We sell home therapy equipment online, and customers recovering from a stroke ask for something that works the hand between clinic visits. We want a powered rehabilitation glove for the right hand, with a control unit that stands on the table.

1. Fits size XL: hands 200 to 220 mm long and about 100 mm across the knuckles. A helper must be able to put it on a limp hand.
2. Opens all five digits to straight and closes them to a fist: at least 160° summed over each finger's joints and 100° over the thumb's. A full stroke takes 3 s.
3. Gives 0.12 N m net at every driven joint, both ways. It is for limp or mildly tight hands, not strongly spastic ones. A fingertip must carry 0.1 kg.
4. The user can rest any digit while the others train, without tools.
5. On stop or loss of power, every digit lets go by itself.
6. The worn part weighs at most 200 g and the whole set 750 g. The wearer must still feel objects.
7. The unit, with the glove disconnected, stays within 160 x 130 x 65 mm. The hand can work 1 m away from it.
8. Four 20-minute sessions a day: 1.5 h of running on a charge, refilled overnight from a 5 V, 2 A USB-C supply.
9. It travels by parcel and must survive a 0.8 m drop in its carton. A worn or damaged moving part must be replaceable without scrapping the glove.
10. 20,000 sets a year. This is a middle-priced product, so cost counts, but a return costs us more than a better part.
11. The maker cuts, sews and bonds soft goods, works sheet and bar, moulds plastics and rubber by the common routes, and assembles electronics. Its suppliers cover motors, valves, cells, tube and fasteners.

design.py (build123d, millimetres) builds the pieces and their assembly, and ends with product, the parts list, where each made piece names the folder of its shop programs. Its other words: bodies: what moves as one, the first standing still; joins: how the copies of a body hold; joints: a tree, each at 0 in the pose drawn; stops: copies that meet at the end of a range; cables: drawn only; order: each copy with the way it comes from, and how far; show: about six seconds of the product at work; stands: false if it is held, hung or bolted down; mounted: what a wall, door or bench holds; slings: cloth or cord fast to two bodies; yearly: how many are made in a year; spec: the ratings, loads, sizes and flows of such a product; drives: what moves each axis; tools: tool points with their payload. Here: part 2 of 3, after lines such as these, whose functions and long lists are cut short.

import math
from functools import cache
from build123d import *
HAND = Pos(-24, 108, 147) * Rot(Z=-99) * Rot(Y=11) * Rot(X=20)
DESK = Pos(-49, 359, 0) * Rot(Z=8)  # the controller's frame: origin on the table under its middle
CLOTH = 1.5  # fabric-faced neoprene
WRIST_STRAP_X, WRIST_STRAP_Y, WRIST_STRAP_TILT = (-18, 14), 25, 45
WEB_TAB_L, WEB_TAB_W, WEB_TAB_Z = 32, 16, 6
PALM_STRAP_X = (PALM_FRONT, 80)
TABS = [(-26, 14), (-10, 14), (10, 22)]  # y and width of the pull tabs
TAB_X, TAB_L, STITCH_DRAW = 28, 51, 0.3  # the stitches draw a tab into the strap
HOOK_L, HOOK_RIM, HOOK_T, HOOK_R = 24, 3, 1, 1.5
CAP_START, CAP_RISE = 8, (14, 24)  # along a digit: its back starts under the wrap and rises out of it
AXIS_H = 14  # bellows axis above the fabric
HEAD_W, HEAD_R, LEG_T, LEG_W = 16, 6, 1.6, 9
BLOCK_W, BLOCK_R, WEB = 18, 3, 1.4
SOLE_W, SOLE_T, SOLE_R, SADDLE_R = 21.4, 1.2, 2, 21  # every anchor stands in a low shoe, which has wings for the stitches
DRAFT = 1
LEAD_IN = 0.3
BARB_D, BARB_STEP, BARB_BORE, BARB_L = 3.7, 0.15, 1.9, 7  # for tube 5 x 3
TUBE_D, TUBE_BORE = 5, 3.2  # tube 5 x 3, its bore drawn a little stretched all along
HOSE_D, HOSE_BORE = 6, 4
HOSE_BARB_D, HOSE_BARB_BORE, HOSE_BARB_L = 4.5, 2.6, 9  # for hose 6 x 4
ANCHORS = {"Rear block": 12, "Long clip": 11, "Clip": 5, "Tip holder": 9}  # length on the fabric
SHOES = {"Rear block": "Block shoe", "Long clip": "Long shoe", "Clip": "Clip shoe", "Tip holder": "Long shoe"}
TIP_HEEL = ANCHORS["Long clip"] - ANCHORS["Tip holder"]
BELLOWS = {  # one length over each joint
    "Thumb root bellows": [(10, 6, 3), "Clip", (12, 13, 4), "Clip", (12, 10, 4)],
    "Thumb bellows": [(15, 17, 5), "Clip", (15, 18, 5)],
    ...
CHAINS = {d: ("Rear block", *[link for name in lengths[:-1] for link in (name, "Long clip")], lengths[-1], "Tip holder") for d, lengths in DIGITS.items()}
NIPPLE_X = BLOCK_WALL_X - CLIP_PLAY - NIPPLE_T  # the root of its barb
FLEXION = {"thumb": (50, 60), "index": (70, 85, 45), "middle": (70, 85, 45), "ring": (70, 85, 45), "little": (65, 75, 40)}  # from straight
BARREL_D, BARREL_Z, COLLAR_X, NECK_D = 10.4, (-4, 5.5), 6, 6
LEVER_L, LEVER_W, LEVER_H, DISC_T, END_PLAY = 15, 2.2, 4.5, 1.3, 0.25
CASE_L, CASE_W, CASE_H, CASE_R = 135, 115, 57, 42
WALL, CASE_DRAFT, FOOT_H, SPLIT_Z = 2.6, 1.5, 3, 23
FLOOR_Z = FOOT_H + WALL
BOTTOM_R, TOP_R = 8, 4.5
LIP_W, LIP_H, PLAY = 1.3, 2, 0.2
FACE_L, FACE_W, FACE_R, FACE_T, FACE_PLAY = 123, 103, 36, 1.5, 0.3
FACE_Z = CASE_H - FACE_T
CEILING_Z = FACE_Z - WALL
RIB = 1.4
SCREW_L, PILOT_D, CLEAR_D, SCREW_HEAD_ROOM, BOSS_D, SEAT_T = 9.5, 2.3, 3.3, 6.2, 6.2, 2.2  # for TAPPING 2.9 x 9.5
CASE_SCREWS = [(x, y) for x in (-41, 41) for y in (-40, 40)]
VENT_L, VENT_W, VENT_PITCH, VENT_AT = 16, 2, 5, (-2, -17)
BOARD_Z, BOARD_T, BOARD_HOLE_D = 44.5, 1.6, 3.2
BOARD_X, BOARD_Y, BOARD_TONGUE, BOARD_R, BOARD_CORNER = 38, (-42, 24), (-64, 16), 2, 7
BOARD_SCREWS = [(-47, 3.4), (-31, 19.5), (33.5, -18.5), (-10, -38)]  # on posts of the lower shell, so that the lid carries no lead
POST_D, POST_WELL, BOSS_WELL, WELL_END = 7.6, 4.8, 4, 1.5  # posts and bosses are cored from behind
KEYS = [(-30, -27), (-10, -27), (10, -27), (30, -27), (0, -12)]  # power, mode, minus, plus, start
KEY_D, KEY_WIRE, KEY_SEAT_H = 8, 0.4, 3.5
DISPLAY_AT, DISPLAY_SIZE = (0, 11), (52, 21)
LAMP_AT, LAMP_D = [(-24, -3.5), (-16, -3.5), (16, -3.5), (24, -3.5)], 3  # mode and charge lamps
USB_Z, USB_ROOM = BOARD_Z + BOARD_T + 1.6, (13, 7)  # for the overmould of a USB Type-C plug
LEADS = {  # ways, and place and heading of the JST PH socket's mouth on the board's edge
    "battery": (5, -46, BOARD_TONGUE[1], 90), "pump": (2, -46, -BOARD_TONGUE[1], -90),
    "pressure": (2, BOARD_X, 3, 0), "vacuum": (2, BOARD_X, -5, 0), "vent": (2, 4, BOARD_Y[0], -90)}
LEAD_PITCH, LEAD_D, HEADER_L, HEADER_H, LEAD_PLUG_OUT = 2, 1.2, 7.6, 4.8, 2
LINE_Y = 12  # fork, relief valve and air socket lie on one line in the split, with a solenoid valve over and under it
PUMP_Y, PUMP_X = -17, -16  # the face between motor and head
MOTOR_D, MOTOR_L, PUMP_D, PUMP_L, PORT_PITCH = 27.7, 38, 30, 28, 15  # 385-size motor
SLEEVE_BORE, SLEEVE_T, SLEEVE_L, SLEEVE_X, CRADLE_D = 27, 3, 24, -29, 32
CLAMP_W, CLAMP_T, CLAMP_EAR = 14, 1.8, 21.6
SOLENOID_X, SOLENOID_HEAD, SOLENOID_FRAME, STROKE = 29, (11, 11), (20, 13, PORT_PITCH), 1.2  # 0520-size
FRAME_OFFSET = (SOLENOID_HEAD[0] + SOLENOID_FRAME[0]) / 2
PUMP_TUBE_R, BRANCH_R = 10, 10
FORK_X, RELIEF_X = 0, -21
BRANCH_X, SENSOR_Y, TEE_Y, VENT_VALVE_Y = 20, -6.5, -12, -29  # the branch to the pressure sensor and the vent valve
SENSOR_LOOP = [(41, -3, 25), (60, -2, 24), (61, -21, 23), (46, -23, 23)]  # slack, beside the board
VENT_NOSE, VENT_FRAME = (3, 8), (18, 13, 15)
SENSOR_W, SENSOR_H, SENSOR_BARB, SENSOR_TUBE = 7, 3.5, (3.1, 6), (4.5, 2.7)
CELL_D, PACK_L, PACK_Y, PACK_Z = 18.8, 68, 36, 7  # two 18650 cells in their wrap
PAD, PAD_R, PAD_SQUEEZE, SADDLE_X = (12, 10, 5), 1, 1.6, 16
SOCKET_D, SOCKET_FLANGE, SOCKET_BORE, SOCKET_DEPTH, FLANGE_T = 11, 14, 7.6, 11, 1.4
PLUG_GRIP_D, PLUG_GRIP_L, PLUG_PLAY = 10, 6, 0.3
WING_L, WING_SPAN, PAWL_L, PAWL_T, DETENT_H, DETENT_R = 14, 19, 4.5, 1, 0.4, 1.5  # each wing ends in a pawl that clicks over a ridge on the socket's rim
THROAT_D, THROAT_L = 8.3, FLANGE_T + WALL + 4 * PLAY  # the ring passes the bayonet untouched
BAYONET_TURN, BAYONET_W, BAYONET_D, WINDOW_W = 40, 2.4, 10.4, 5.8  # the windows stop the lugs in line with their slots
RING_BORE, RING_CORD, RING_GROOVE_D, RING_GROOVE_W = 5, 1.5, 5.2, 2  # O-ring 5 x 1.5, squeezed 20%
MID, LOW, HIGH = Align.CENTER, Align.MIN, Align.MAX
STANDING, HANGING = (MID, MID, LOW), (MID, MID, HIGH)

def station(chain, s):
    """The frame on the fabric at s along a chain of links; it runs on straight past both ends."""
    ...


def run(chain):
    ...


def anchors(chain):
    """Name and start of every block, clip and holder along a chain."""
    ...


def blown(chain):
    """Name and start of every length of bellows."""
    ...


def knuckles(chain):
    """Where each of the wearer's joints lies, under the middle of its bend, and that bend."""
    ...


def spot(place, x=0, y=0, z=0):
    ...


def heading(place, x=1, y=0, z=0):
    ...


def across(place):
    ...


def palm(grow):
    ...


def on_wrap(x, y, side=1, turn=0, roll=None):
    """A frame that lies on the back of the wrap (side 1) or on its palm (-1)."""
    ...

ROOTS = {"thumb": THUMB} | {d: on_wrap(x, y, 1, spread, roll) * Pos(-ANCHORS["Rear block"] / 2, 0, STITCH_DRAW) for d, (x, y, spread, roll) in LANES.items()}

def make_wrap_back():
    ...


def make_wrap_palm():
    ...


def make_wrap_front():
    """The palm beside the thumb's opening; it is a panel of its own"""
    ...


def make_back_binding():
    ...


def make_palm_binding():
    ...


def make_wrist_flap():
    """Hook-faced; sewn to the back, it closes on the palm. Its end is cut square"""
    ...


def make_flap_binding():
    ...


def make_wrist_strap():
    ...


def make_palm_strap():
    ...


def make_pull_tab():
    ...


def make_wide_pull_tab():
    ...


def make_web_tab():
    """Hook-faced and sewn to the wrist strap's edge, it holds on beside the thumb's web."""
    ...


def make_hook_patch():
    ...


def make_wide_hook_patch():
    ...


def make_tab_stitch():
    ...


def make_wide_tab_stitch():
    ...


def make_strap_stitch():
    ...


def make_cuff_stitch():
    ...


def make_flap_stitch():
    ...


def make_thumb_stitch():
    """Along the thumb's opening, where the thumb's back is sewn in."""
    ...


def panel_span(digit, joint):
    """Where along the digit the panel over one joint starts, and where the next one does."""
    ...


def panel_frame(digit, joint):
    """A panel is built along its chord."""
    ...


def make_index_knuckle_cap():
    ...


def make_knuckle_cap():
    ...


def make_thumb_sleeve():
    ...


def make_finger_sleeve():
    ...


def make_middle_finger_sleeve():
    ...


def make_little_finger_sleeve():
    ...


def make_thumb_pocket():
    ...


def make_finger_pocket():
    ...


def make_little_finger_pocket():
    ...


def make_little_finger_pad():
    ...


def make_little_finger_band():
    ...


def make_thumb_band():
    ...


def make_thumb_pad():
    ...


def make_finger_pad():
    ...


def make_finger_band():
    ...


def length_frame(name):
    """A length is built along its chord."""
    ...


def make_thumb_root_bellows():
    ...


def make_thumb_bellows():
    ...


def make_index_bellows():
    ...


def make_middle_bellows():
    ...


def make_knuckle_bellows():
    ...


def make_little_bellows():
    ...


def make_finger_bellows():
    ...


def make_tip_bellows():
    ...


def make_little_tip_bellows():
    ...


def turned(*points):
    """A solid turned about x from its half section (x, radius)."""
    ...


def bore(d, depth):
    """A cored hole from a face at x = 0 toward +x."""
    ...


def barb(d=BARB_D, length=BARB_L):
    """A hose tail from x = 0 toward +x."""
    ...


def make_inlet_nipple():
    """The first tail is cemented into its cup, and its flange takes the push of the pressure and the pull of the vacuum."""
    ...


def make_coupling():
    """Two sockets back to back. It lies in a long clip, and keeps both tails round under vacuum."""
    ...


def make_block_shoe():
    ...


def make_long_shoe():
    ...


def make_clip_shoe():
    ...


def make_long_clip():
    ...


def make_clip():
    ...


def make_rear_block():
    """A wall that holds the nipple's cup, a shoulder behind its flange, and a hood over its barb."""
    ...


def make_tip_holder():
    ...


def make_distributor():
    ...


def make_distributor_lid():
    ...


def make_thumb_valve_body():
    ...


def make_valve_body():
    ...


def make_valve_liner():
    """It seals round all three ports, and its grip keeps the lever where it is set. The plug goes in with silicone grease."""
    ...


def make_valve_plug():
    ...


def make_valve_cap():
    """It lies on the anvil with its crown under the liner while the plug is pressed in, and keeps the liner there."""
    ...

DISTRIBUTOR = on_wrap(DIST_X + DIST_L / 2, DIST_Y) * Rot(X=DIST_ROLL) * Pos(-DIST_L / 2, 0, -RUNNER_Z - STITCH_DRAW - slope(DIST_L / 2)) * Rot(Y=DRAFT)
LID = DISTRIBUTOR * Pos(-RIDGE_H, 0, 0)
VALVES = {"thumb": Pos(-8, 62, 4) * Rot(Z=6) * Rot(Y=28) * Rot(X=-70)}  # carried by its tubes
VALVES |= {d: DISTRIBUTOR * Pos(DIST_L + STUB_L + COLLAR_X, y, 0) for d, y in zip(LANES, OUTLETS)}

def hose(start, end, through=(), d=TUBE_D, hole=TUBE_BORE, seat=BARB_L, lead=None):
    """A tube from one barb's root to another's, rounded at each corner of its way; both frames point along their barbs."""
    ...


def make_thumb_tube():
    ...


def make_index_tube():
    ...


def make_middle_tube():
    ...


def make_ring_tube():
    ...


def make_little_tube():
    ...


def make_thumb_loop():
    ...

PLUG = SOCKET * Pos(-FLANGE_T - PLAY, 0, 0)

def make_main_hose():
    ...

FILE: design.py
def make_hose_plug():
    """Pushed in and turned clockwise until it clicks: its two lugs then lie behind the socket's flange."""
    r, throat, tip = (SOCKET_BORE - PLUG_PLAY) / 2, (THROAT_D - PLUG_PLAY) / 2, SOCKET_DEPTH - 0.5
    ring = tip - 3
    with BuildPart() as plug:
        add(turned((-PLUG_GRIP_L, 0), (-PLUG_GRIP_L, PLUG_GRIP_D / 2 - 1), (1 - PLUG_GRIP_L, PLUG_GRIP_D / 2), (0, PLUG_GRIP_D / 2), (0, throat),
                   (THROAT_L - 0.5, throat), (THROAT_L, r), (ring - RING_GROOVE_W / 2, r), (ring - RING_GROOVE_W / 2, RING_GROOVE_D / 2),
                   (ring + RING_GROOVE_W / 2, RING_GROOVE_D / 2), (ring + RING_GROOVE_W / 2, r), (tip - 0.6, r), (tip, r - 0.6), (tip, 0)))
        with BuildSketch(Plane.YZ.offset(FLANGE_T + LEAD_IN)):
            Circle(BAYONET_D / 2)
            Rectangle(BAYONET_W, BAYONET_D + 1, mode=Mode.INTERSECT)
        extrude(amount=BAYONET_W)
        with BuildSketch(Plane.XZ):
            root, pawl = HOSE_D / 2 + 0.6, SOCKET_FLANGE / 2 + 0.1
            Polygon((-WING_L, root), (0, root), (0, pawl - 1.1), (-PAWL_L, pawl - 1.1), (-PAWL_L, pawl), (FLANGE_T - 0.1, pawl), (FLANGE_T - 0.1, pawl + PAWL_T),
                    (-PAWL_L, pawl + PAWL_T), (-PAWL_L - 3, WING_SPAN / 2), (-WING_L, WING_SPAN / 2), align=None)
            fillet(vertices().group_by(Axis.X)[0], 2)
            mirror(about=Plane.XZ)
        extrude(amount=BAYONET_W / 2, both=True)
        with Locations(Pos(-PLUG_GRIP_L, 0, 0) * Rot(Z=180)):
            add(barb(HOSE_BARB_D, HOSE_BARB_L))
        with Locations(Pos(tip, 0, 0) * Rot(Z=180)):
            add(bore(HOSE_BARB_BORE + 0.3, tip + PLUG_GRIP_L + HOSE_BARB_L + 1), mode=Mode.SUBTRACT)
    return plug.part


def socket_core(past=1):
    """The seat, the throat and the lugs' way in through the flange."""
    r, throat = SOCKET_BORE / 2, THROAT_D / 2
    with BuildPart() as core:
        add(turned((-past, 0), (-past, throat + LEAD_IN), (0, throat + LEAD_IN), (LEAD_IN, throat + 0.05), (THROAT_L + 0.1, throat),
                   (THROAT_L + 0.9, r + 0.03), (SOCKET_DEPTH, r - 0.03), (SOCKET_DEPTH, 0)))
        with BuildSketch(across(Pos(-past, 0, 0) * Rot(X=-BAYONET_TURN / 2))):
            Circle(BAYONET_D / 2 + PLAY)
            Rectangle(BAYONET_W + 2 * PLAY, BAYONET_D + 1, mode=Mode.INTERSECT)
        extrude(amount=past + FLANGE_T)
    return core.part


def make_air_socket():
    """Its two flanges take the case's wall between them, and its six-sided neck keeps it from turning."""
    r, rim = SOCKET_D / 2, SOCKET_FLANGE / 2
    with BuildPart() as socket:
        add(turned((0, 0), (0, rim - 0.5), (0.5, rim), (FLANGE_T, rim), (FLANGE_T, 0)))
        with BuildSketch(Plane.YZ):
            with Locations(*[(0, side * (rim + DETENT_H - DETENT_R)) for side in (-1, 1)]):
                Circle(DETENT_R)
        extrude(amount=FLANGE_T)
        with BuildSketch(Plane.YZ.offset(FLANGE_T)):
            RegularPolygon(r, 6, major_radius=False)
            Rectangle(WINDOW_W, SOCKET_FLANGE, mode=Mode.SUBTRACT)
        extrude(amount=THROAT_L - FLANGE_T)
        add(turned((THROAT_L, 0), (THROAT_L, rim), (THROAT_L + FLANGE_T, rim), (THROAT_L + FLANGE_T, r), (SOCKET_DEPTH + WEB, r), (SOCKET_DEPTH + WEB, 0)))
        with Locations((SOCKET_DEPTH + WEB, 0, 0)):
            add(barb())
        add(socket_core(), mode=Mode.SUBTRACT)
        with Locations((SOCKET_DEPTH, 0, 0)):
            add(bore(BARB_BORE + 0.2, WEB + BARB_L + 1), mode=Mode.SUBTRACT)
    return socket.part


# ================================================================ the controller's case
def case_body(side, inset=0):
    """The solid form of the upper (side 1) or lower (-1) half, or of the room inset into it."""
    depth = (CASE_H - SPLIT_Z if side > 0 else SPLIT_Z - FOOT_H) - inset - FACE_T * (side > 0 < inset)
    with BuildPart() as body:
        with BuildSketch(Plane.XY.offset(SPLIT_Z)):
            RectangleRounded(CASE_L - 2 * inset, CASE_W - 2 * inset, CASE_R - inset)
        extrude(amount=depth, dir=(0, 0, side), taper=CASE_DRAFT)
        fillet(faces().sort_by(Axis.Z)[-(side > 0)].edges(), (TOP_R if side > 0 else BOTTOM_R) - inset)
    return body.part


def post(d, z, height):
    """A round boss or cored hole that rises (or hangs) from z, with draft."""
    with BuildPart() as body:
        with BuildSketch(Plane.XY.offset(z)):
            Circle(d / 2)
        extrude(amount=abs(height), dir=(0, 0, math.copysign(1, height)), taper=0.6)
    return body.part


def rib(length, width, z, height):
    with BuildPart() as body:
        with BuildSketch(Plane.XY.offset(z)):
            Rectangle(length, width)
        extrude(amount=abs(height), dir=(0, 0, math.copysign(1, height)), taper=0.6)
    return body.part


def socket_hole(reach=10):
    with BuildPart() as body:
        with BuildSketch(Plane.YZ.offset(-CASE_L / 2 + 6)):
            with Locations((LINE_Y, SPLIT_Z)):
                RegularPolygon(SOCKET_D / 2 + PLAY, 6, major_radius=False)
        extrude(amount=-reach)
    return body.part


def usb_opening(reach=6):
    with BuildPart() as body:
        with BuildSketch(Plane.YZ.offset(-CASE_L / 2 + 4)):
            with Locations((0, USB_Z)):
                RectangleRounded(*USB_ROOM, 2.5)
        extrude(amount=-reach)
    return body.part


CLAMP_SCREWS = [(SLEEVE_X, PUMP_Y + side * CLAMP_EAR) for side in (-1, 1)]
STACK_Z = (SPLIT_Z - PORT_PITCH, SPLIT_Z + PORT_PITCH)  # under and over the two solenoid valves
PACK_TOP = PACK_Z + 2 * CELL_D
VENT_FRAME_Y = VENT_VALVE_Y - VENT_NOSE[0] - VENT_FRAME[0] / 2
PADS = [(SOLENOID_X + FRAME_OFFSET, LINE_Y, STACK_Z[1]), (0, PACK_Y, PACK_TOP), (BRANCH_X, BOARD_Y[0] - 3, SPLIT_Z + VENT_FRAME[2] / 2)]


def valve_pocket(frame, bottom, top):
    """Ribs under, beside and at both ends of a solenoid's frame."""
    (length, width, _), root = frame, FLOOR_Z - 0.5
    with BuildPart() as ribs:
        with Locations(*[(0, side * ((width + RIB + 0.2) / 2 + PLAY), 0) for side in (-1, 1)]):
            add(rib(length - 5, RIB + 0.2, root, top - root))
        with Locations((-4, 0, 0), (4, 0, 0)):
            add(rib(RIB, width + 1.5, root, bottom - root))
        with Locations(*[(side * ((length + RIB) / 2 + PLAY), 0, 0) for side in (-1, 1)]):
            add(rib(RIB, width - 6, root, bottom + 1.7 - root))
    return ribs.part


def make_lower_shell():
    root = FLOOR_Z - 0.5
    with BuildPart() as cradles:
        with Locations((SLEEVE_X, PUMP_Y, 0)):
            add(rib(RIB + 0.2, 2 * CLAMP_EAR, root, SPLIT_Z - 4 - root))
        with Locations(*[(SLEEVE_X + x, PUMP_Y, 0) for x in (-8, 8)]):
            add(rib(RIB + 0.2, CRADLE_D - 2, root, SPLIT_Z - 9 - root))
        with Locations((SLEEVE_X, PUMP_Y, SPLIT_Z)):
            Cylinder(CRADLE_D / 2, SLEEVE_L, rotation=(0, 90, 0), mode=Mode.SUBTRACT)
        with Locations(*[(x, PACK_Y, 0) for x in (-SADDLE_X, SADDLE_X)]):
            add(rib(RIB + 0.2, CELL_D + 4.6, root, PACK_Z + CELL_D / 2 - 1 - root))
        with Locations((0, PACK_Y, PACK_Z + CELL_D / 2)):
            Cylinder(CELL_D / 2, PACK_L, rotation=(0, 90, 0), mode=Mode.SUBTRACT)
        with Locations(*[(side * (PACK_L / 2 + 3.5), CASE_SCREWS[1][1], 0) for side in (-1, 1)]):  # end stops, edge on and tied to the screw bosses
            add(rib(6, RIB + 0.2, root, 15))
        with Locations((PUMP_X - MOTOR_L - 4, PUMP_Y, 0)):
            add(rib(6, RIB + 0.2, root, 9))
        with Locations((PUMP_X + PUMP_L + 4, PUMP_Y, 0)):
            add(rib(6, RIB + 0.2, root, 7))
        with Locations((SOLENOID_X + FRAME_OFFSET, LINE_Y, 0)):
            add(valve_pocket(SOLENOID_FRAME, STACK_Z[0], SPLIT_Z + 4))
        with Locations(Pos(BRANCH_X, VENT_FRAME_Y, 0) * Rot(Z=90)):
            add(valve_pocket(VENT_FRAME, SPLIT_Z - VENT_FRAME[2] / 2, SPLIT_Z - 1))
    with BuildPart() as shell:
        add(case_body(-1))
        with BuildSketch(Plane.XY.offset(SPLIT_Z)):
            inset = WALL - LIP_W
            RectangleRounded(CASE_L - 2 * inset, CASE_W - 2 * inset, CASE_R - inset)
            RectangleRounded(CASE_L - 2 * WALL, CASE_W - 2 * WALL, CASE_R - WALL, mode=Mode.SUBTRACT)
            with Locations((-CASE_L / 2, LINE_Y)):
                Rectangle(12, SOCKET_FLANGE + 1, mode=Mode.SUBTRACT)
        extrude(amount=LIP_H)
        add(case_body(-1, WALL), mode=Mode.SUBTRACT)
        add(socket_hole(), mode=Mode.SUBTRACT)
        add(cradles.part)
        with Locations(*CASE_SCREWS):
            add(post(SCREW_HEAD_ROOM + 3.2, root, SPLIT_Z - root))
            add(post(SCREW_HEAD_ROOM + 0.3, FOOT_H, SPLIT_Z - SEAT_T - FOOT_H), mode=Mode.SUBTRACT)
            add(post(CLEAR_D, SPLIT_Z, -SEAT_T), mode=Mode.SUBTRACT)
        with Locations(*CLAMP_SCREWS):
            add(post(BOSS_D + 0.3, root, SPLIT_Z - root))
            add(post(PILOT_D + 0.1, SPLIT_Z, -SCREW_L), mode=Mode.SUBTRACT)
            add(post(BOSS_WELL, FOOT_H, SPLIT_Z - SCREW_L - WELL_END - FOOT_H), mode=Mode.SUBTRACT)
        with Locations(*BOARD_SCREWS):
            add(post(POST_D, root, BOARD_Z - root))
            add(post(PILOT_D + 0.1, BOARD_Z, -SCREW_L), mode=Mode.SUBTRACT)
            add(post(POST_WELL, FOOT_H, BOARD_Z - SCREW_L - WELL_END - FOOT_H), mode=Mode.SUBTRACT)
        with BuildSketch(Plane.XY.offset(FOOT_H)):  # the pump breathes through the floor
            with Locations(VENT_AT):
                with GridLocations(0, VENT_PITCH, 1, 4):
                    SlotOverall(VENT_L, VENT_W)
        extrude(amount=WALL, mode=Mode.SUBTRACT)
    return shell.part


def make_upper_shell():
    root = CEILING_Z + 0.5
    with BuildPart() as shell:
        add(case_body(1))
        add(case_body(1, WALL), mode=Mode.SUBTRACT)
        with BuildSketch(Plane.XY.offset(SPLIT_Z)):
            inset = WALL - LIP_W - PLAY
            RectangleRounded(CASE_L - 2 * inset, CASE_W - 2 * inset, CASE_R - inset)
        extrude(amount=LIP_H + PLAY, mode=Mode.SUBTRACT)
        with BuildSketch(Plane.XY.offset(FACE_Z)):
            RectangleRounded(FACE_L + 2 * FACE_PLAY, FACE_W + 2 * FACE_PLAY, FACE_R + FACE_PLAY)
        extrude(amount=FACE_T, mode=Mode.SUBTRACT)
        add(socket_hole(), mode=Mode.SUBTRACT)
        add(usb_opening(), mode=Mode.SUBTRACT)
        with Locations(*CASE_SCREWS):
            add(post(BOSS_D + 0.6, root, SPLIT_Z - root))
            add(post(PILOT_D + 0.1, SPLIT_Z, SCREW_L), mode=Mode.SUBTRACT)
            add(post(BOSS_WELL, FACE_Z, SPLIT_Z + SCREW_L + WELL_END - FACE_Z), mode=Mode.SUBTRACT)
        with Locations(*KEYS):  # a flared seat for each touch spring
            add(post(KEY_D + 3.6, root, CEILING_Z - KEY_SEAT_H - root))
        with Locations(*[(x, y, CEILING_Z) for x, y in KEYS]):
            Cone(KEY_D / 2 + 0.6, KEY_D / 2 + PLAY, KEY_SEAT_H, align=HANGING, mode=Mode.SUBTRACT)
        for x, y, top in PADS:  # these crosses press the foam pads
            with Locations((x, y, 0)):
                add(rib(RIB + 0.1, PAD[1] / 2, root, top + PAD[2] - PAD_SQUEEZE - root))
                add(rib(PAD[0] - 2, RIB + 0.1, root, top + PAD[2] - PAD_SQUEEZE - root))
        with Locations(*[(x, PACK_Y, 0) for x in (-SADDLE_X, SADDLE_X)]):  # saddles over the battery
            add(rib(RIB + 0.1, CELL_D + 4, root, PACK_TOP - 6 - root))
        with Locations((0, PACK_Y, PACK_TOP - CELL_D / 2)):
            Cylinder(CELL_D / 2 + 0.5, PACK_L, rotation=(0, 90, 0), mode=Mode.SUBTRACT)
        with BuildSketch(Plane.XY.offset(CEILING_Z)):  # the roof is the light mask
            with Locations(DISPLAY_AT):
                RectangleRounded(*DISPLAY_SIZE, 1)
            with Locations(*LAMP_AT):
                Circle(LAMP_D / 2)
        extrude(amount=WALL, mode=Mode.SUBTRACT)
    return shell.part


def make_touch_face():
    with BuildPart() as face:
        with BuildSketch():
            RectangleRounded(FACE_L, FACE_W, FACE_R)
        extrude(amount=FACE_T)
    return face.part


def make_pump_clamp():
    with BuildPart() as clamp:
        with BuildSketch(Plane.YZ):
            Circle(CRADLE_D / 2 + CLAMP_T)
            Rectangle(2 * CLAMP_EAR + BOSS_D + 1, SEAT_T, align=(MID, LOW))
            Circle(CRADLE_D / 2, mode=Mode.SUBTRACT)
            Rectangle(60, 30, align=(MID, LOW), mode=Mode.INTERSECT)
        extrude(amount=CLAMP_W / 2, both=True)
        with BuildSketch():
            RectangleRounded(CLAMP_W, 2 * CLAMP_EAR + BOSS_D + 1, 3)
        extrude(amount=CRADLE_D, taper=DRAFT, mode=Mode.INTERSECT)
        with Locations((0, -CLAMP_EAR, 0), (0, CLAMP_EAR, 0)):
            Cylinder(CLEAR_D / 2, 3 * SEAT_T, mode=Mode.SUBTRACT)
    return clamp.part


def board_outline():
    (front, back), (left, half) = BOARD_Y, BOARD_TONGUE
    with BuildSketch() as outline:
        Polygon((BOARD_X - BOARD_CORNER, front), (BOARD_X, front + BOARD_CORNER), (BOARD_X, back), (-BOARD_X, back), (-BOARD_X, half), (left, half), (left, -half),
                (-BOARD_X, -half), (-BOARD_X, front + BOARD_CORNER), (BOARD_CORNER - BOARD_X, front), align=None)
        fillet(vertices(), BOARD_R)
    return outline.sketch


def make_control_board():
    with BuildPart() as board:
        with BuildSketch():
            add(board_outline())
            with Locations(*BOARD_SCREWS):
                Circle(BOARD_HOLE_D / 2, mode=Mode.SUBTRACT)
        extrude(amount=BOARD_T)
    return board.part


KEY_L = CEILING_Z - BOARD_Z - BOARD_T


def ring(d, hole, length):
    with BuildPart() as body:
        Cylinder(d / 2, length, align=STANDING)
        Cylinder(hole / 2, length, align=STANDING, mode=Mode.SUBTRACT)
    return body.part


def make_touch_spring():
    return ring(KEY_D, KEY_D - 2 * KEY_WIRE, KEY_L)


def make_motor_sleeve():
    return ring(SLEEVE_BORE + 2 * SLEEVE_T, SLEEVE_BORE, SLEEVE_L)


def make_foam_pad():
    with BuildPart() as pad:
        with BuildSketch():
            RectangleRounded(*PAD[:2], PAD_R)
        extrude(amount=PAD[2])
    return pad.part


# ================================================================ bought parts
TAG = (3, 2, 0.5)  # a solder tag
MOTOR_TAGS = [(-MOTOR_L - TAG[0] / 2, side * 9, 0) for side in (-1, 1)]


def make_pump_motor():
    with BuildPart() as motor:
        add(turned((0, 0), (0, MOTOR_D / 2), (1 - MOTOR_L, MOTOR_D / 2), (-MOTOR_L, MOTOR_D / 2 - 1), (-MOTOR_L, 5), (-MOTOR_L - 2.5, 5), (-MOTOR_L - 2.5, 0)))
        with Locations(*MOTOR_TAGS):
            Box(TAG[0], TAG[2], TAG[1])
    return motor.part


def make_pump_head():
    """Eccentric housing, cup plate, valve plate and cover; the upper port blows and the lower one draws."""
    r = PUMP_D / 2
    with BuildPart() as head:
        add(turned((0, 0), (0, r - 1), (1, r), (PUMP_L - 1, r), (PUMP_L, r - 1), (PUMP_L, 0)))
        for x in (14, 19, 23):
            add(turned((x - 0.3, r + 0.1), (x, r - 0.3), (x + 0.3, r + 0.1)), mode=Mode.SUBTRACT)
        with Locations(*[(PUMP_L, 0, side * PORT_PITCH / 2) for side in (-1, 1)]):
            add(barb())
        with Locations(*[(PUMP_L - 4, 0, side * PORT_PITCH / 2) for side in (-1, 1)]):
            Cylinder(BARB_BORE / 2, BARB_L + 5, rotation=(0, 90, 0), align=STANDING, mode=Mode.SUBTRACT)
    return head.part


PLUNGER_D, PLUNGER_L, SEAT_X = 5.6, 16, -3
SOLENOID_END = SOLENOID_HEAD[0] / 2 + SOLENOID_FRAME[0]
COIL_TAGS = [(SOLENOID_END + TAG[0] / 2, -5.4, z) for z in (-3, 3)]


def make_solenoid_valve():
    """The side port is common, the front one is shut until the coil pulls, and the rear one then shuts."""
    head_l, head_d = SOLENOID_HEAD
    with BuildPart() as valve:
        Cylinder(head_d / 2, head_l, rotation=(0, 90, 0))
        with Locations((FRAME_OFFSET, 0, 0)):
            Box(*SOLENOID_FRAME)
        with Locations(*COIL_TAGS):
            Box(*TAG)
        with Locations(Pos(0, -head_d / 2 - 1, 0)):
            Cylinder(TUBE_D / 2, 3, rotation=(-90, 0, 0), align=STANDING)
        with Locations(Pos(-head_l / 2, 0, 0) * Rot(Z=180), Pos(SOLENOID_END, 0, 0), Pos(0, -head_d / 2 - 1, 0) * Rot(Z=-90)):
            add(barb())
        end, r = SEAT_X + PLUNGER_L + STROKE, BARB_BORE / 2
        add(turned((-20, 0), (-20, r), (SEAT_X, r), (SEAT_X, PLUNGER_D / 2 + 0.05), (end, PLUNGER_D / 2 + 0.05), (end, r), (40, r), (40, 0)), mode=Mode.SUBTRACT)
        Cylinder(r, 20, rotation=(90, 0, 0), align=STANDING, mode=Mode.SUBTRACT)
    return valve.part


def plunger(seat):
    with BuildPart() as body:
        with BuildSketch(Plane.YZ.offset(seat)):
            Circle(PLUNGER_D / 2)
            Rectangle(PLUNGER_D - 2, PLUNGER_D, mode=Mode.INTERSECT)
        extrude(amount=PLUNGER_L)
    return body.part


def make_plunger():
    return plunger(SEAT_X)


VENT_END = VENT_NOSE[0] + VENT_FRAME[0]
VENT_TAGS = [(VENT_END + TAG[0] / 2, -5.4, z) for z in (2, 5)]


def make_vent_valve():
    """Its port is open to the room until the coil pulls the plunger onto it."""
    seat, r = VENT_NOSE[0] - 1, BARB_BORE / 2
    with BuildPart() as valve:
        add(turned((0, 0), (0, VENT_NOSE[1] / 2), (VENT_NOSE[0], VENT_NOSE[1] / 2), (VENT_NOSE[0], 0)))
        with Locations((VENT_NOSE[0], 0, 0)):
            Box(*VENT_FRAME, align=(LOW, MID, MID))
        with Locations(*VENT_TAGS):
            Box(*TAG)
        with Locations(Rot(Z=180)):
            add(barb())
        end = seat + PLUNGER_L + STROKE
        add(turned((-20, 0), (-20, r), (seat, r), (seat, PLUNGER_D / 2 + 0.05), (end, PLUNGER_D / 2 + 0.05), (end, 0)), mode=Mode.SUBTRACT)
        with Locations((VENT_NOSE[0] + 1.5, 0, 0)):
            Cylinder(r, VENT_FRAME[1], rotation=(90, 0, 0), mode=Mode.SUBTRACT)
    return valve.part


def make_vent_plunger():
    return plunger(VENT_NOSE[0] - 1)


def make_silencer():
    r = BARB_D / 2 + BARB_STEP - 0.03
    with BuildPart() as cap:
        add(turned((0, r), (0, 3.5), (BARB_L + 1, 3.5), (BARB_L + 1, 1), (BARB_L, 1), (BARB_L, r)))
    return cap.part


FITTING_D = 5.6


def make_fork():
    with BuildPart() as fork:
        with BuildSketch(Plane.YZ):
            SlotCenterToCenter(PORT_PITCH, FITTING_D, rotation=90)
        extrude(amount=FITTING_D / 2, both=True)
        with Locations(*[(FITTING_D / 2, 0, side * PORT_PITCH / 2) for side in (-1, 0, 1)], Pos(-FITTING_D / 2, 0, 0) * Rot(Z=180)):
            add(barb())
        with Locations(*[(0, 0, side * PORT_PITCH / 2) for side in (-1, 0, 1)], Rot(Z=180)):
            Cylinder(BARB_BORE / 2, 12, rotation=(0, 90, 0), align=STANDING, mode=Mode.SUBTRACT)
        Cylinder(BARB_BORE / 2 + 0.2, PORT_PITCH + 3, mode=Mode.SUBTRACT)
    return fork.part


def make_tee():
    with BuildPart() as tee:
        Box(FITTING_D, FITTING_D, FITTING_D)
        with Locations(*[Rot(Z=turn) * Pos(FITTING_D / 2, 0, 0) for turn in (-90, 90)]):
            add(barb())
        with Locations((FITTING_D / 2, 0, 0)):
            add(barb(*SENSOR_BARB))
        Cylinder(BARB_BORE / 2, 30, rotation=(90, 0, 0), mode=Mode.SUBTRACT)
        Cylinder(BARB_BORE / 2 - 0.2, 15, rotation=(0, 90, 0), align=STANDING, mode=Mode.SUBTRACT)
    return tee.part


def make_pressure_sensor():
    """It hangs under the board, port down."""
    with BuildPart() as sensor:
        Box(SENSOR_W, SENSOR_W, SENSOR_H, align=HANGING)
        with Locations(Pos(0, 0, -SENSOR_H) * Rot(Y=90)):
            add(barb(*SENSOR_BARB))
        with Locations((0, 0, -SENSOR_H)):
            Cylinder(0.5, SENSOR_BARB[1], align=HANGING, mode=Mode.SUBTRACT)
    return sensor.part


def make_relief_valve():
    with BuildPart() as valve:
        Cylinder(FITTING_D / 2, 8, rotation=(0, 90, 0))
        Cylinder(2.2, 5, align=STANDING)
        with Locations((0, 0, 4)):
            Cylinder(4.5, 13, align=STANDING)
        chamfer(faces().sort_by(Axis.Z)[-1].edges(), 1)
        with Locations(Pos(4, 0, 0), Pos(-4, 0, 0) * Rot(Z=180)):
            add(barb())
        Cylinder(BARB_BORE / 2, 30, rotation=(0, 90, 0), mode=Mode.SUBTRACT)
    return valve.part


def elbow_tube(start, end, radius):
    """It leaves along x and arrives along y."""
    with BuildPart() as tube:
        with BuildLine() as way:
            FilletPolyline(start, (end[0], start[1]), end, radius=radius)
        with BuildSketch(across(Pos(*start))):
            Circle(TUBE_D / 2)
            Circle(TUBE_BORE / 2, mode=Mode.SUBTRACT)
        sweep(path=way.wire())
    return tube.part


def make_pump_tube():
    return elbow_tube((PUMP_X + PUMP_L, PUMP_Y), (SOLENOID_X, LINE_Y - SOLENOID_HEAD[1] / 2 - 1), PUMP_TUBE_R)


def make_branch_tube():
    return elbow_tube((FORK_X + FITTING_D / 2, LINE_Y), (BRANCH_X, TEE_Y + FITTING_D / 2), BRANCH_R)


def make_sensor_tube():
    """It is long enough to be pushed onto the sensor by hand, in view, while the board stands on edge over the case."""
    sensor = Pos(BRANCH_X, SENSOR_Y, BOARD_Z - SENSOR_H) * Rot(Y=90)
    return hose(sensor, Pos(BRANCH_X + FITTING_D / 2, TEE_Y, SPLIT_Z), SENSOR_LOOP, *SENSOR_TUBE, seat=SENSOR_BARB[1], lead=PUMP_TUBE_R)


def make_battery():
    with BuildPart() as pack:
        with BuildSketch(Plane.YZ):
            SlotOverall(2 * CELL_D, CELL_D, rotation=90)
        extrude(amount=PACK_L / 2, both=True)
        chamfer(faces().filter_by(Axis.X).edges(), 0.8)
    return pack.part


def plug_outline(ways, tight=0):
    with BuildSketch() as outline:
        Rectangle(LEAD_PITCH * ways + 0.7 + tight, HEADER_H - 1.4)
        with Locations((0, HEADER_H / 2)):  # the key
            Rectangle(1.2, 1.4, align=(MID, HIGH))
        Rectangle(20, HEADER_H, mode=Mode.INTERSECT)
    return outline.sketch


def header(ways):
    """A side-entry socket, from the middle of its mouth back."""
    with BuildPart() as body:
        Box(HEADER_L, LEAD_PITCH * ways + 1.9, HEADER_H, align=(HIGH, MID, MID))
        extrude(Plane.YZ * plug_outline(ways), amount=-5, mode=Mode.SUBTRACT)
    return body.part


def lead_plug(ways):
    with BuildPart() as body:
        extrude(Plane.YZ.offset(-5) * plug_outline(ways, 0.06), amount=5 + LEAD_PLUG_OUT)
        with Locations((LEAD_PLUG_OUT, 0, 0)):
            Box(1, LEAD_PITCH * ways + 1.8, HEADER_H - 1.4, align=(HIGH, MID, MID))
    return body.part


def make_lead_socket():
    return header(2)


def make_battery_socket():
    return header(LEADS["battery"][0])


def make_lead_plug():
    return lead_plug(2)


def make_battery_plug():
    return lead_plug(LEADS["battery"][0])


def make_screw():
    with BuildPart() as screw:
        with BuildSketch(Plane.XZ):
            Polygon((0, -SCREW_L), (0.3, -SCREW_L), (1.45, 2.3 - SCREW_L), (1.45, 0), (2.75, 0), (2.75, 1.4), (1.8, 2.4), (0, 2.4), align=None)
        revolve(axis=Axis.Z)
        with BuildSketch(Plane.XY.offset(2.4)):
            Rectangle(3, 0.7)
            Rectangle(0.7, 3)
        extrude(amount=-1.2, mode=Mode.SUBTRACT)
    return screw.part


def make_foot():
    with BuildPart() as foot:
        Cone(5.2, 6, FOOT_H, align=HANGING)
    return foot.part


def make_o_ring():
    with BuildPart() as seal:
        Torus((RING_BORE + RING_CORD) / 2, RING_CORD / 2)
    return seal.part


# ================================================================ assembly
def at_links(name):
    """The places of all copies of one anchor, digit by digit."""
    return [HAND * ROOTS[d] * station(chain, s) for d, chain in CHAINS.items() for link, s in anchors(chain) if link == name]


def at_shoes(name):
    return [HAND * ROOTS[d] * station(chain, s) * Pos(-TIP_HEEL * (link == "Tip holder"), 0, 0) for d, chain in CHAINS.items() for link, s in anchors(chain) if SHOES[link] == name]


def at_lengths(name):
    return [HAND * ROOTS[d] * station(chain, s) * length_frame(name) for d, chain in CHAINS.items() for link, s in blown(chain) if link == name]


def at_panels(joint, *digits):
    return [HAND * ROOTS[d] * panel_frame(d, joint) for d in digits]


def copies(places, piece):
    return [place * piece for place in places]


def at_tab(y):
    """A tab is hooked to the palm of the wrap and sewn to the palm strap."""
    hooked, sewn = on_wrap(TAB_X + HOOK_RIM + HOOK_L / 2, y, -1), on_wrap(sum(PALM_STRAP_X) / 2, y, -1)
    ahead = (spot(sewn, z=-STITCH_DRAW) - spot(hooked, z=HOOK_T)).normalized()
    up = heading(hooked, 0, 0, 1)
    return HAND * Plane(spot(hooked, z=HOOK_T), x_dir=ahead, z_dir=up - ahead * up.dot(ahead)).location * Pos(-HOOK_RIM - HOOK_L / 2, 0, 0)

def at_web_tab():
    point, normal = max(palm(0).find_intersection_points(Axis((WRIST_STRAP_X[1] + WEB_TAB_L / 2, 0, WEB_TAB_Z), (0, 1, 0))), key=lambda hit: hit[0].Y)
    return HAND * Plane(point, x_dir=normal.cross(Vector(0, 0, -1)), z_dir=normal).location * Pos(-WEB_TAB_L / 2, 0, 0)


ALONG_X = Rot(Y=90)
PUMP = DESK * Pos(PUMP_X, PUMP_Y, SPLIT_Z)
LEVELS = (SPLIT_Z + PORT_PITCH / 2, SPLIT_Z - PORT_PITCH / 2)  # pressure above, vacuum below
SOLENOIDS = [DESK * Pos(SOLENOID_X, LINE_Y, z) for z in LEVELS]
VENT_VALVE = DESK * Pos(BRANCH_X, VENT_VALVE_Y, SPLIT_Z) * Rot(Z=-90)
TEE = DESK * Pos(BRANCH_X, TEE_Y, SPLIT_Z)
MOUTHS = {name: DESK * Pos(x, y, BOARD_Z + BOARD_T + HEADER_H / 2) * Rot(Z=turn) for name, (_, x, y, turn) in LEADS.items()}
SOCKET_TAIL = -CASE_L / 2 - PLAY + SOCKET_DEPTH + WEB - FLANGE_T
LINE_TUBES = {  # from x, to x
    "Valve tube": (FORK_X + FITTING_D / 2, SOLENOID_X - SOLENOID_HEAD[0] / 2),
    "Fork tube": (RELIEF_X + 4, FORK_X - FITTING_D / 2),
    "Socket tube": (SOCKET_TAIL, RELIEF_X - 4),
}


def line_tubes(name, *levels):
    start, end = LINE_TUBES[name]
    return copies([DESK * Pos(start, LINE_Y, z) * ALONG_X for z in levels], ring(TUBE_D, TUBE_BORE, end - start))


if __name__ == "__main__":
    hand_valves = [HAND * place for place in VALVES.values()]
    screws = [DESK * Pos(x, y, SPLIT_Z + SEAT_T) for x, y in CLAMP_SCREWS]
    screws += [DESK * Pos(x, y, BOARD_Z + BOARD_T) for x, y in BOARD_SCREWS]
    screws += [DESK * Pos(x, y, SPLIT_Z - SEAT_T) * Rot(X=180) for x, y in CASE_SCREWS]
    narrow, wide = [at_tab(y) for y, _ in TABS[:2]], [at_tab(TABS[2][0])]
    under_tab, on_tab = Pos(HOOK_RIM, 0, -HOOK_T), Pos(HOOK_RIM + HOOK_L / 2, 0, CLOTH)
    assembly = Compound(children=[
        HAND * make_wrap_back(),  # Wrap back-1
        HAND * make_wrap_palm(),  # Wrap palm-1
        HAND * make_wrap_front(),  # Wrap front-1
        HAND * make_back_binding(),  # Back binding-1
        HAND * make_palm_binding(),  # Palm binding-1
        HAND * make_wrist_flap(),  # Wrist flap-1
        HAND * make_flap_binding(),  # Flap binding-1
        HAND * Rot(X=-WRIST_STRAP_TILT) * make_wrist_strap(),  # Wrist strap-1
        at_web_tab() * make_web_tab(),  # Web tab-1
        HAND * make_strap_stitch(),  # Strap stitch-1
        HAND * make_cuff_stitch(),  # Cuff stitch-1
        HAND * make_flap_stitch(),  # Flap stitch-1
        HAND * make_thumb_stitch(),  # Thumb stitch-1
        HAND * make_palm_strap(),  # Palm strap-1
        *copies(narrow, make_pull_tab()),  # Pull tab
        *copies(wide, make_wide_pull_tab()),  # Wide pull tab
        *copies([p * under_tab for p in narrow], make_hook_patch()),  # Hook patch
        *copies([p * under_tab for p in wide], make_wide_hook_patch()),  # Wide hook patch
        *copies([p * on_tab for p in narrow], make_tab_stitch()),  # Tab stitch
        *copies([p * on_tab for p in wide], make_wide_tab_stitch()),  # Wide tab stitch
        *copies(at_panels(0, "index"), make_index_knuckle_cap()),  # Index knuckle cap
        *copies(at_panels(0, "middle", "ring", "little"), make_knuckle_cap()),  # Knuckle cap
        *copies(at_panels(0, "thumb"), make_thumb_sleeve()),  # Thumb sleeve
        *copies(at_panels(1, "index", "ring"), make_finger_sleeve()),  # Finger sleeve
        *copies(at_panels(1, "middle"), make_middle_finger_sleeve()),  # Middle finger sleeve
        *copies(at_panels(1, "little"), make_little_finger_sleeve()),  # Little finger sleeve
        *copies(at_panels(1, "thumb"), make_thumb_pocket()),  # Thumb pocket
        *copies(at_panels(1, "thumb"), make_thumb_pad()),  # Thumb pad
        *copies(at_panels(1, "thumb"), make_thumb_band()),  # Thumb band
        *copies(at_panels(2, "index", "middle", "ring"), make_finger_pocket()),  # Finger pocket
        *copies(at_panels(2, "index", "middle", "ring"), make_finger_band()),  # Finger band
        *copies(at_panels(2, "index", "middle", "ring"), make_finger_pad()),  # Finger pad
        *copies(at_panels(2, "little"), make_little_finger_pocket()),  # Little finger pocket
        *copies(at_panels(2, "little"), make_little_finger_band()),  # Little finger band
        *copies(at_panels(2, "little"), make_little_finger_pad()),  # Little finger pad
        *copies(at_shoes("Block shoe"), make_block_shoe()),  # Block shoe
        *copies(at_shoes("Long shoe"), make_long_shoe()),  # Long shoe
        *copies(at_shoes("Clip shoe"), make_clip_shoe()),  # Clip shoe
        *copies(at_links("Rear block"), make_rear_block()),  # Rear block
        *copies(at_links("Long clip"), make_long_clip()),  # Long clip
        *copies(at_links("Clip"), make_clip()),  # Clip
        *copies(at_links("Tip holder"), make_tip_holder()),  # Tip holder
        *copies([p * Pos(NIPPLE_X, 0, AXIS_H) for p in at_links("Rear block")], make_inlet_nipple()),  # Inlet nipple
        *copies([p * Pos(ANCHORS["Long clip"] / 2, 0, AXIS_H) for p in at_links("Long clip")], make_coupling()),  # Coupling
        *copies(at_lengths("Thumb root bellows"), make_thumb_root_bellows()),  # Thumb root bellows
        *copies(at_lengths("Thumb bellows"), make_thumb_bellows()),  # Thumb bellows
        *copies(at_lengths("Index bellows"), make_index_bellows()),  # Index bellows
        *copies(at_lengths("Knuckle bellows"), make_knuckle_bellows()),  # Knuckle bellows
        *copies(at_lengths("Finger bellows"), make_finger_bellows()),  # Finger bellows
        *copies(at_lengths("Middle bellows"), make_middle_bellows()),  # Middle bellows
        *copies(at_lengths("Little bellows"), make_little_bellows()),  # Little bellows
        *copies(at_lengths("Tip bellows"), make_tip_bellows()),  # Tip bellows
        *copies(at_lengths("Little tip bellows"), make_little_tip_bellows()),  # Little tip bellows
        HAND * DISTRIBUTOR * make_distributor(),  # Distributor-1
        HAND * LID * make_distributor_lid(),  # Distributor lid-1
        hand_valves[0] * make_thumb_valve_body(),  # Thumb valve body-1
        *copies(hand_valves[1:], make_valve_body()),  # Valve body
        *copies(hand_valves, make_valve_liner()),  # Valve liner
        *copies(hand_valves, make_valve_plug()),  # Valve plug
        *copies([p * Pos(0, 0, BARREL_Z[0] - END_PLAY) for p in hand_valves], make_valve_cap()),  # Valve cap
        HAND * make_thumb_loop(),  # Thumb loop-1
        HAND * make_thumb_tube(),  # Thumb tube-1
        HAND * make_index_tube(),  # Index tube-1
        HAND * make_middle_tube(),  # Middle tube-1
        HAND * make_ring_tube(),  # Ring tube-1
        HAND * make_little_tube(),  # Little tube-1
        Location() * make_main_hose(),  # Main hose-1
        PLUG * Rot(X=BAYONET_TURN / 2) * make_hose_plug(),  # Hose plug-1
        PLUG * Pos(SOCKET_DEPTH - 3.5, 0, 0) * ALONG_X * make_o_ring(),  # O-ring-1
        PLUG * make_air_socket(),  # Air socket-1
        DESK * make_lower_shell(),  # Lower shell-1
        DESK * make_upper_shell(),  # Upper shell-1
        DESK * Pos(0, 0, FACE_Z) * make_touch_face(),  # Touch face-1
        DESK * Pos(0, 0, BOARD_Z) * make_control_board(),  # Control board-1
        *copies([DESK * Pos(x, y, BOARD_Z + BOARD_T) for x, y in KEYS], make_touch_spring()),  # Touch spring
        PUMP * make_pump_motor(),  # Pump motor-1
        PUMP * make_pump_head(),  # Pump head-1
        DESK * Pos(SLEEVE_X - SLEEVE_L / 2, PUMP_Y, SPLIT_Z) * ALONG_X * make_motor_sleeve(),  # Motor sleeve-1
        DESK * Pos(SLEEVE_X, PUMP_Y, SPLIT_Z) * make_pump_clamp(),  # Pump clamp-1
        *copies(SOLENOIDS, make_solenoid_valve()),  # Solenoid valve
        *copies([SOLENOIDS[0] * Pos(STROKE, 0, 0), SOLENOIDS[1]], make_plunger()),  # Plunger
        VENT_VALVE * make_vent_valve(),  # Vent valve-1
        VENT_VALVE * make_vent_plunger(),  # Vent plunger-1
        *copies([DESK * Pos(SOLENOID_X + SOLENOID_END, LINE_Y, z) for z in LEVELS], make_silencer()),  # Silencer
        DESK * Pos(FORK_X, LINE_Y, SPLIT_Z) * make_fork(),  # Fork-1
        TEE * make_tee(),  # Tee-1
        DESK * Pos(BRANCH_X, SENSOR_Y, BOARD_Z) * make_pressure_sensor(),  # Pressure sensor-1
        DESK * Pos(RELIEF_X, LINE_Y, SPLIT_Z) * make_relief_valve(),  # Relief valve-1
        *copies([DESK * Pos(0, 0, z) for z in LEVELS], make_pump_tube()),  # Pump tube
        DESK * Pos(0, 0, SPLIT_Z) * make_branch_tube(),  # Branch tube-1
        VENT_VALVE * Rot(Y=-90) * ring(TUBE_D, TUBE_BORE, TEE_Y - FITTING_D / 2 - VENT_VALVE_Y),  # Vent tube-1
        DESK * make_sensor_tube(),  # Sensor tube-1
        *line_tubes("Valve tube", *LEVELS),  # Valve tube
        *line_tubes("Fork tube", SPLIT_Z),  # Fork tube
        *line_tubes("Socket tube", SPLIT_Z),  # Socket tube
        DESK * Pos(0, PACK_Y, PACK_Z + CELL_D) * make_battery(),  # Battery-1
        MOUTHS["battery"] * make_battery_socket(),  # Battery socket-1
        MOUTHS["battery"] * make_battery_plug(),  # Battery plug-1
        *copies(list(MOUTHS.values())[1:], make_lead_socket()),  # Lead socket
        *copies(list(MOUTHS.values())[1:], make_lead_plug()),  # Lead plug
        *copies([DESK * Pos(at) for at in PADS], make_foam_pad()),  # Foam pad
        *copies(screws, make_screw()),  # Screw
        *copies([DESK * Pos(x, y, FOOT_H) for x, y in CASE_SCREWS], make_foot()),  # Foot
    ])

# ================================================================ product
BLACK_CLOTH, BLUE_CLOTH, BLACK, WHITE = "#151517 fabric", "#1c40c4 fabric", "#121214 plastic", "#efedea plastic"


def made(material, finish, *names, **words):
    return {name: {"folder": name.lower().replace(" ", "_"), "material": material, "finish": finish, **words} for name in names}


def bought(name, what, material, finish, **words):
    return {name: {"bought": what, "material": material, "finish": finish, **words}}


def sewing(finish, *names):
    return {name: {"bought": "polyester sewing thread, tex 70", "material": "fabric", "finish": finish} for name in names}


def tubing(what, material, finish, d, *names):
    return {name: {"bought": what, "material": material, "finish": finish, "tube": d} for name in names}


FABRIC = {  # the panel over each joint of a digit
    "thumb": ("Thumb sleeve", "Thumb pocket"),
    "index": ("Index knuckle cap", "Finger sleeve", "Finger pocket"),
    "middle": ("Knuckle cap", "Middle finger sleeve", "Finger pocket"),
    "ring": ("Knuckle cap", "Finger sleeve", "Finger pocket"),
    "little": ("Knuckle cap", "Little finger sleeve", "Little finger pocket"),
}
PALM_SIDE = {d: tuple(panels[-1].replace("pocket", part) for part in ("pad", "band")) for d, panels in FABRIC.items()}
PUMP_NAME = "three-cup diaphragm air pump with suppressed brushed 385 motor, 6 V 6.6 W, 5 L/min, +120 / -65 kPa at dead head"
SOLENOID_NAME = "three-way solenoid air valve 0520, 6 V 1.2 W, spring return"
VENT_NAME = "normally open two-way solenoid vent valve 0520, 6 V 0.6 W, spring return"
pieces = {
    **made("fabric", BLACK_CLOTH, "Wrap back", "Wrap palm", "Wrap front", "Back binding", "Palm binding", "Wrist flap", "Flap binding", "Hook patch", "Wide hook patch"),
    **made("fabric", BLUE_CLOTH, "Wrist strap", "Web tab", "Palm strap", "Pull tab", "Wide pull tab", *sum(FABRIC.values(), ()), *sum(PALM_SIDE.values(), ())),
    **sewing("#101c50 fabric", "Tab stitch", "Wide tab stitch", "Strap stitch"),
    **sewing("#303034 fabric", "Cuff stitch", "Flap stitch", "Thumb stitch"),
    **made("PVC", "#1b1b1d plastic", *BELLOWS, flexible=True),
    **made("ABS", BLACK, "Inlet nipple", "Coupling", *ANCHORS, "Block shoe", "Distributor", "Distributor lid", "Thumb valve body", "Valve body", "Pump clamp"),
    **made("ABS", "#1c48cc plastic", "Long shoe", "Clip shoe"),
    **made("rubber NBR", "black rubber", "Valve liner"),
    **made("acetal (POM)", BLACK, "Valve cap"),
    **made("acetal (POM)", BLACK, "Valve plug", lubricant="silicone grease, NLGI 2, 5 mg"),
    **made("acetal (POM)", WHITE, "Hose plug", "Air socket"),
    **made("ABS", WHITE, "Lower shell", "Upper shell"),
    **made("acrylic", "#08080a smoked plastic", "Touch face"),
    **made("FR4", "green", "Control board"),
    **made("stainless steel 304", "nickel", "Touch spring"),
    **made("foam", "dark grey foam", "Motor sleeve", "Foam pad"),
    **tubing("silicone tube 5 x 3, 60 Shore A", "silicone", "black rubber", TUBE_D, "Thumb loop", *[f"{d.title()} tube" for d in CHAINS]),
    **tubing("silicone tube 5 x 3, 60 Shore A", "silicone", "#d8dcdc rubber", TUBE_D, "Pump tube", "Branch tube", "Vent tube", *LINE_TUBES),
    **tubing("silicone tube 4.5 x 2.5", "silicone", "#d8dcdc rubber", SENSOR_TUBE[0], "Sensor tube"),
    **tubing("soft polyurethane hose 6 x 4", "TPU", "black rubber", HOSE_D, "Main hose"),
    **bought("Pump motor", PUMP_NAME, "steel", "zinc steel", grams=78),
    **bought("Pump head", PUMP_NAME, "PA6", "#e9e4d0 plastic", grams=24),
    **bought("Solenoid valve", SOLENOID_NAME, "steel", "zinc steel", grams=15),
    **bought("Plunger", SOLENOID_NAME, "steel", "stainless steel", grams=2),
    **bought("Vent valve", VENT_NAME, "steel", "zinc steel", grams=12),
    **bought("Vent plunger", VENT_NAME, "steel", "stainless steel", grams=2),
    **bought("Pressure sensor", "gauge pressure sensor XGZP6859D, -100 to +200 kPa", "PPS-GF40", "black plastic"),
    **bought("Silencer", "porous polyethylene silencer cap for a 4 mm barb", "HDPE", "white plastic"),
    **bought("Fork", "barbed one-to-three connector for 3 mm tube", "PP", "white plastic"),
    **bought("Tee", "barbed reducing tee for 3 and 2.5 mm tube", "PP", "white plastic"),
    **bought("Relief valve", "in-line spring relief valve, 100 kPa, barbs for 3 mm tube", "acetal (POM)", "#d9c24a plastic", grams=3),
    **bought("Battery", "Li-ion pack of two 18650 cells, 3.7 V 4.4 Ah, with protection board and thermistor", "PVC", "#2f7fd0 plastic", grams=96),
    **bought("Battery socket", "JST PH side-entry socket, 5 ways, two contacts a pole, 4 A", "PA6", "#efe9d8 plastic"),
    **bought("Battery plug", "JST PH plug, 5 ways, two contacts a pole, 4 A", "PA6", "#efe9d8 plastic"),
    **bought("Lead socket", "JST PH side-entry socket, 2 ways, 2 A", "PA6", "#efe9d8 plastic"),
    **bought("Lead plug", "JST PH plug, 2 ways, 2 A", "PA6", "#efe9d8 plastic"),
    "O-ring": {"bought": "ORING 5x1.5", "material": "rubber NBR", "finish": "black rubber"},
    "Screw": {"bought": "TAPPING 2.9x9.5"},
    "Foot": {"bought": "FOOT 12x3"},
}

# On a hand the digit turns about the wearer's joints, 24 to 26 under the axis, and the fabric's stretch takes up the difference.
# Opening: the bellows pulls like a tendon from the closed pocket to the strapped wrap, and the finger's bones take the thrust: 0.22 N m at the resting curl.
TORQUE, PEAK_TORQUE, STROKE_SECONDS = 0.12, 0.18, 3
WORKING_BAR, VACUUM_BAR, DEAD_HEAD_BAR = 0.9, 0.6, 1.2
JOINT_NAMES = {2: ("knuckle", "end joint"), 3: ("knuckle", "middle joint", "end joint")}
PHALANGES = {2: ("proximal", "distal"), 3: ("proximal", "middle", "distal")}
counts = {}


def next_copy(name):
    counts[name] = counts.get(name, 0) + 1
    return f"{name}-{counts[name]}"


def xyz(vector):
    return [round(v, 3) for v in vector]


def put(names, place, way, travel):
    return {"put": [names] if isinstance(names, str) else list(names), "from": xyz(heading(place, *way)), "travel": travel}


def numbered(name, first, last):
    return [f"{name}-{k}" for k in range(first, last + 1)]


bodies, joins, joints, stops, slings, drives, tools, flows = {"hand": []}, [], [], [], [], [], [], []
digit_steps, actuator_steps, valve_steps, opened, fist = {}, {digit: [] for digit in CHAINS}, [], {}, {}
PUMP_OUTLET, PUMP_INLET = (xyz(spot(PUMP, PUMP_L + BARB_L - 1, 0, side * PORT_PITCH / 2)) for side in (1, -1))
BLOW = {"pressure valve": 0, "vacuum valve": 0, "vent valve": 0}  # pressure and vent coils on
DRAW = {"pressure valve": -STROKE, "vacuum valve": STROKE, "vent valve": 0}  # vacuum and vent coils on
RELEASE = {"pressure valve": -STROKE, "vacuum valve": 0, "vent valve": STROKE}  # all coils off: the glove is shut off from the pump and open to the room

for number, (digit, chain) in enumerate(CHAINS.items(), 1):
    root, centres = HAND * ROOTS[digit], [s for s, _ in knuckles(chain)]
    bones = ["hand", *[f"{digit} {name}" for name in PHALANGES[len(centres)]]]
    nipple, lengths = next_copy("Inlet nipple"), [next_copy(name) for name, _ in blown(chain)]
    couplings = [next_copy("Coupling") for _ in lengths[1:]]
    cloths = ["Wrap palm-1" if digit == "thumb" else "Wrap back-1", *map(next_copy, FABRIC[digit])]
    panels = [root * panel_frame(digit, j) for j in range(len(centres))]
    edges_at = [CAP_RISE[0], *[panel_span(digit, j)[0] for j in range(1, len(centres))]]
    holders = {next_copy(name): (name, s + ANCHORS[name] / 2) for name, s in anchors(chain)}
    string = [copy for pair in zip([nipple, *couplings], lengths) for copy in pair]
    joins += [[a, b, "glue"] for a, b in zip(string, string[1:])] + [[a, b, "sew"] for a, b in zip(cloths, cloths[1:])]
    steps = digit_steps[digit] = [put(cloth, panel, (1, 0, 1) if j else (1, 0, -0.5), 25) for j, (cloth, panel) in enumerate(zip(cloths[1:], panels))]
    for holder, (name, s) in holders.items():  # a clip over a joint moves with the bone beyond it
        j, seat, at = sum(s > start for _, start in blown(chain)), next_copy(SHOES[name]), root * station(chain, s)
        bodies.setdefault(bones[sum(s + ANCHORS["Clip"] > centre for centre in centres)], []).extend([seat, holder])
        held = [nipple, *couplings][j] if name in ("Rear block", "Long clip") else lengths[j - 1]
        joins += [[seat, cloths[sum(s > edge for edge in edges_at)], "sew"], [holder, seat, "glue"], [held, holder, "snap"]]
        steps.append(put(seat, at, (0, 0, 1), 10))
        actuator_steps[digit].append(put(holder, at, (0, 0, 1), 10))
    for coupling, bone in zip(couplings, bones[1:]):
        bodies[bone].append(coupling)
    for cloth, bone in zip(map(next_copy, PALM_SIDE[digit]), bones[::-1]):
        bodies[bone].append(cloth)
        joins += [[cloth, back, "sew"] for back in cloths[bones.index(bone):]]
        steps.append(put(cloth, panels[-1], (0, 0, -1), 10))
    for j, ((centre, bend), length) in enumerate(zip(knuckles(chain), lengths)):
        joint, pivot = f"{digit} {JOINT_NAMES[len(centres)][j]}", root * station(chain, centre) * Pos(0, 0, SOLE_T)
        bodies[bones[j + 1]] += [length, cloths[j + 1]]
        joints.append({"name": joint, "type": "hinge", "on": bones[j], "moves": bones[j + 1], "at": xyz(pivot.position), "axis": xyz(heading(pivot, 0, 1, 0)),
                       "range": [-bend, FLEXION[digit][j] - bend], "flexes": length})
        fixed = [holder for holder in holders if holder in bodies[bones[j]]][-1]
        drives.append({"joint": joint, "by": [fixed, length], "rated": TORQUE, "peak": PEAK_TORQUE, "speed": round(FLEXION[digit][j] / STROKE_SECONDS)})
        slings.append([cloths[j + 1], bones[j], bones[j + 1]])
        opened[joint], fist[joint] = -bend, FLEXION[digit][j] - bend
    tip = root * station(chain, run(chain[:-1]))
    tools.append({"on": f"Tip holder-{number}", "at": xyz(spot(tip, 4, 0, SOLE_T + LEG_T / 2)), "payload_kg": 0.1})  # a peg or a light cup
    mouths = [root * station(chain, s) for _, s in blown(chain) for _ in range(2)]
    actuator_steps[digit] += [
        {"group": f"{digit} bellows", "steps": [{"put": [nipple]}] + [put(copy, mouth, (1, 0, 0), 10) for copy, mouth in zip(string[1:], mouths[1:])]},
        put(f"@{digit} bellows", root, (0, 1, 0), 11)]  # it is laid along the open jaws and pressed in

    valve, at = next_copy("Thumb valve body" if digit == "thumb" else "Valve body"), HAND * VALVES[digit]
    plug, cap, liner, tube = f"Valve plug-{number}", f"Valve cap-{number}", f"Valve liner-{number}", f"{digit.title()} tube-1"
    bodies[f"{digit} valve plug"] = [plug, cap]
    joints.append({"name": f"{digit} valve", "type": "hinge", "on": "hand", "moves": f"{digit} valve plug", "at": xyz(at.position),
                   "axis": xyz(heading(at, 0, 0, 1)), "range": [0, 90], "holds_by": [plug, liner]})
    stops += [{"joint": f"{digit} valve", "at": angle, "between": [plug, valve]} for angle in (0, 90)]
    joins += [[cap, plug, "weld"], [liner, valve, "press"], [tube, valve, "press"], [tube, nipple, "press"],
              [valve, "Thumb loop-1", "press"] if digit == "thumb" else [valve, "Distributor-1", "glue"]]
    valve_steps += [{"group": f"{digit} valve", "steps": [{"put": [valve]}, put(liner, at, (0, 0, -1), 10), put(cap, at, (0, 0, -1), 6), put(plug, at, (0, 0, 1), 12)]}]
    flows.append({"of": "air", "bar": WORKING_BAR, "in": PUMP_OUTLET, "out": xyz(spot(tip, -3, 0, AXIS_H)), "open": {f"{digit} valve": 0}, "shut": {f"{digit} valve": 90}, "bore": 1.5})
    flows.append({"of": "air", "bar": WORKING_BAR, "in": xyz(spot(tip, -3, 0, AXIS_H)), "out": xyz(spot(at, 0, BARREL_D / 2 - 0.5)), "open": {f"{digit} valve": 90}, "shut": {f"{digit} valve": 0}, "bore": 1.5})

flows.append({"of": "air", "bar": VACUUM_BAR, "in": xyz(spot(PLUG, 1)), "out": PUMP_INLET, "open": DRAW, "shut": BLOW, "bore": 1.5})
flows.append({"of": "air", "bar": WORKING_BAR, "in": xyz(spot(PLUG, 1)), "out": xyz(spot(VENT_VALVE, VENT_NOSE[0] + 1.5, 5)), "open": RELEASE, "shut": BLOW, "bore": 1})
for name, valve, core, at, travel in (("pressure", "Solenoid valve-1", "Plunger-1", SOLENOIDS[0], [-STROKE, 0]), ("vacuum", "Solenoid valve-2", "Plunger-2", SOLENOIDS[1], [0, STROKE]),
                                      ("vent", "Vent valve-1", "Vent plunger-1", VENT_VALVE, [0, STROKE])):
    bodies[f"{name} plunger"] = [core]
    joints.append({"name": f"{name} valve", "type": "slide", "on": "hand", "moves": f"{name} plunger", "at": xyz(spot(at, 5)), "axis": xyz(heading(at)), "range": travel})
    drives.append({"joint": f"{name} valve", "by": [valve, core], "rated": 1.5, "peak": 2, "speed": 100})

CONNECTORS = [("Battery socket-1", "Battery plug-1"), *zip(numbered("Lead socket", 1, 4), numbered("Lead plug", 1, 4))]
TAB_COPIES = [("Pull tab-1", "Hook patch-1", "Tab stitch-1"), ("Pull tab-2", "Hook patch-2", "Tab stitch-2"), ("Wide pull tab-1", "Wide hook patch-1", "Wide tab stitch-1")]
STITCHES = {"Strap stitch-1": "Wrist strap-1", "Cuff stitch-1": "Back binding-1", "Flap stitch-1": "Flap binding-1", "Thumb stitch-1": "Wrap palm-1"}
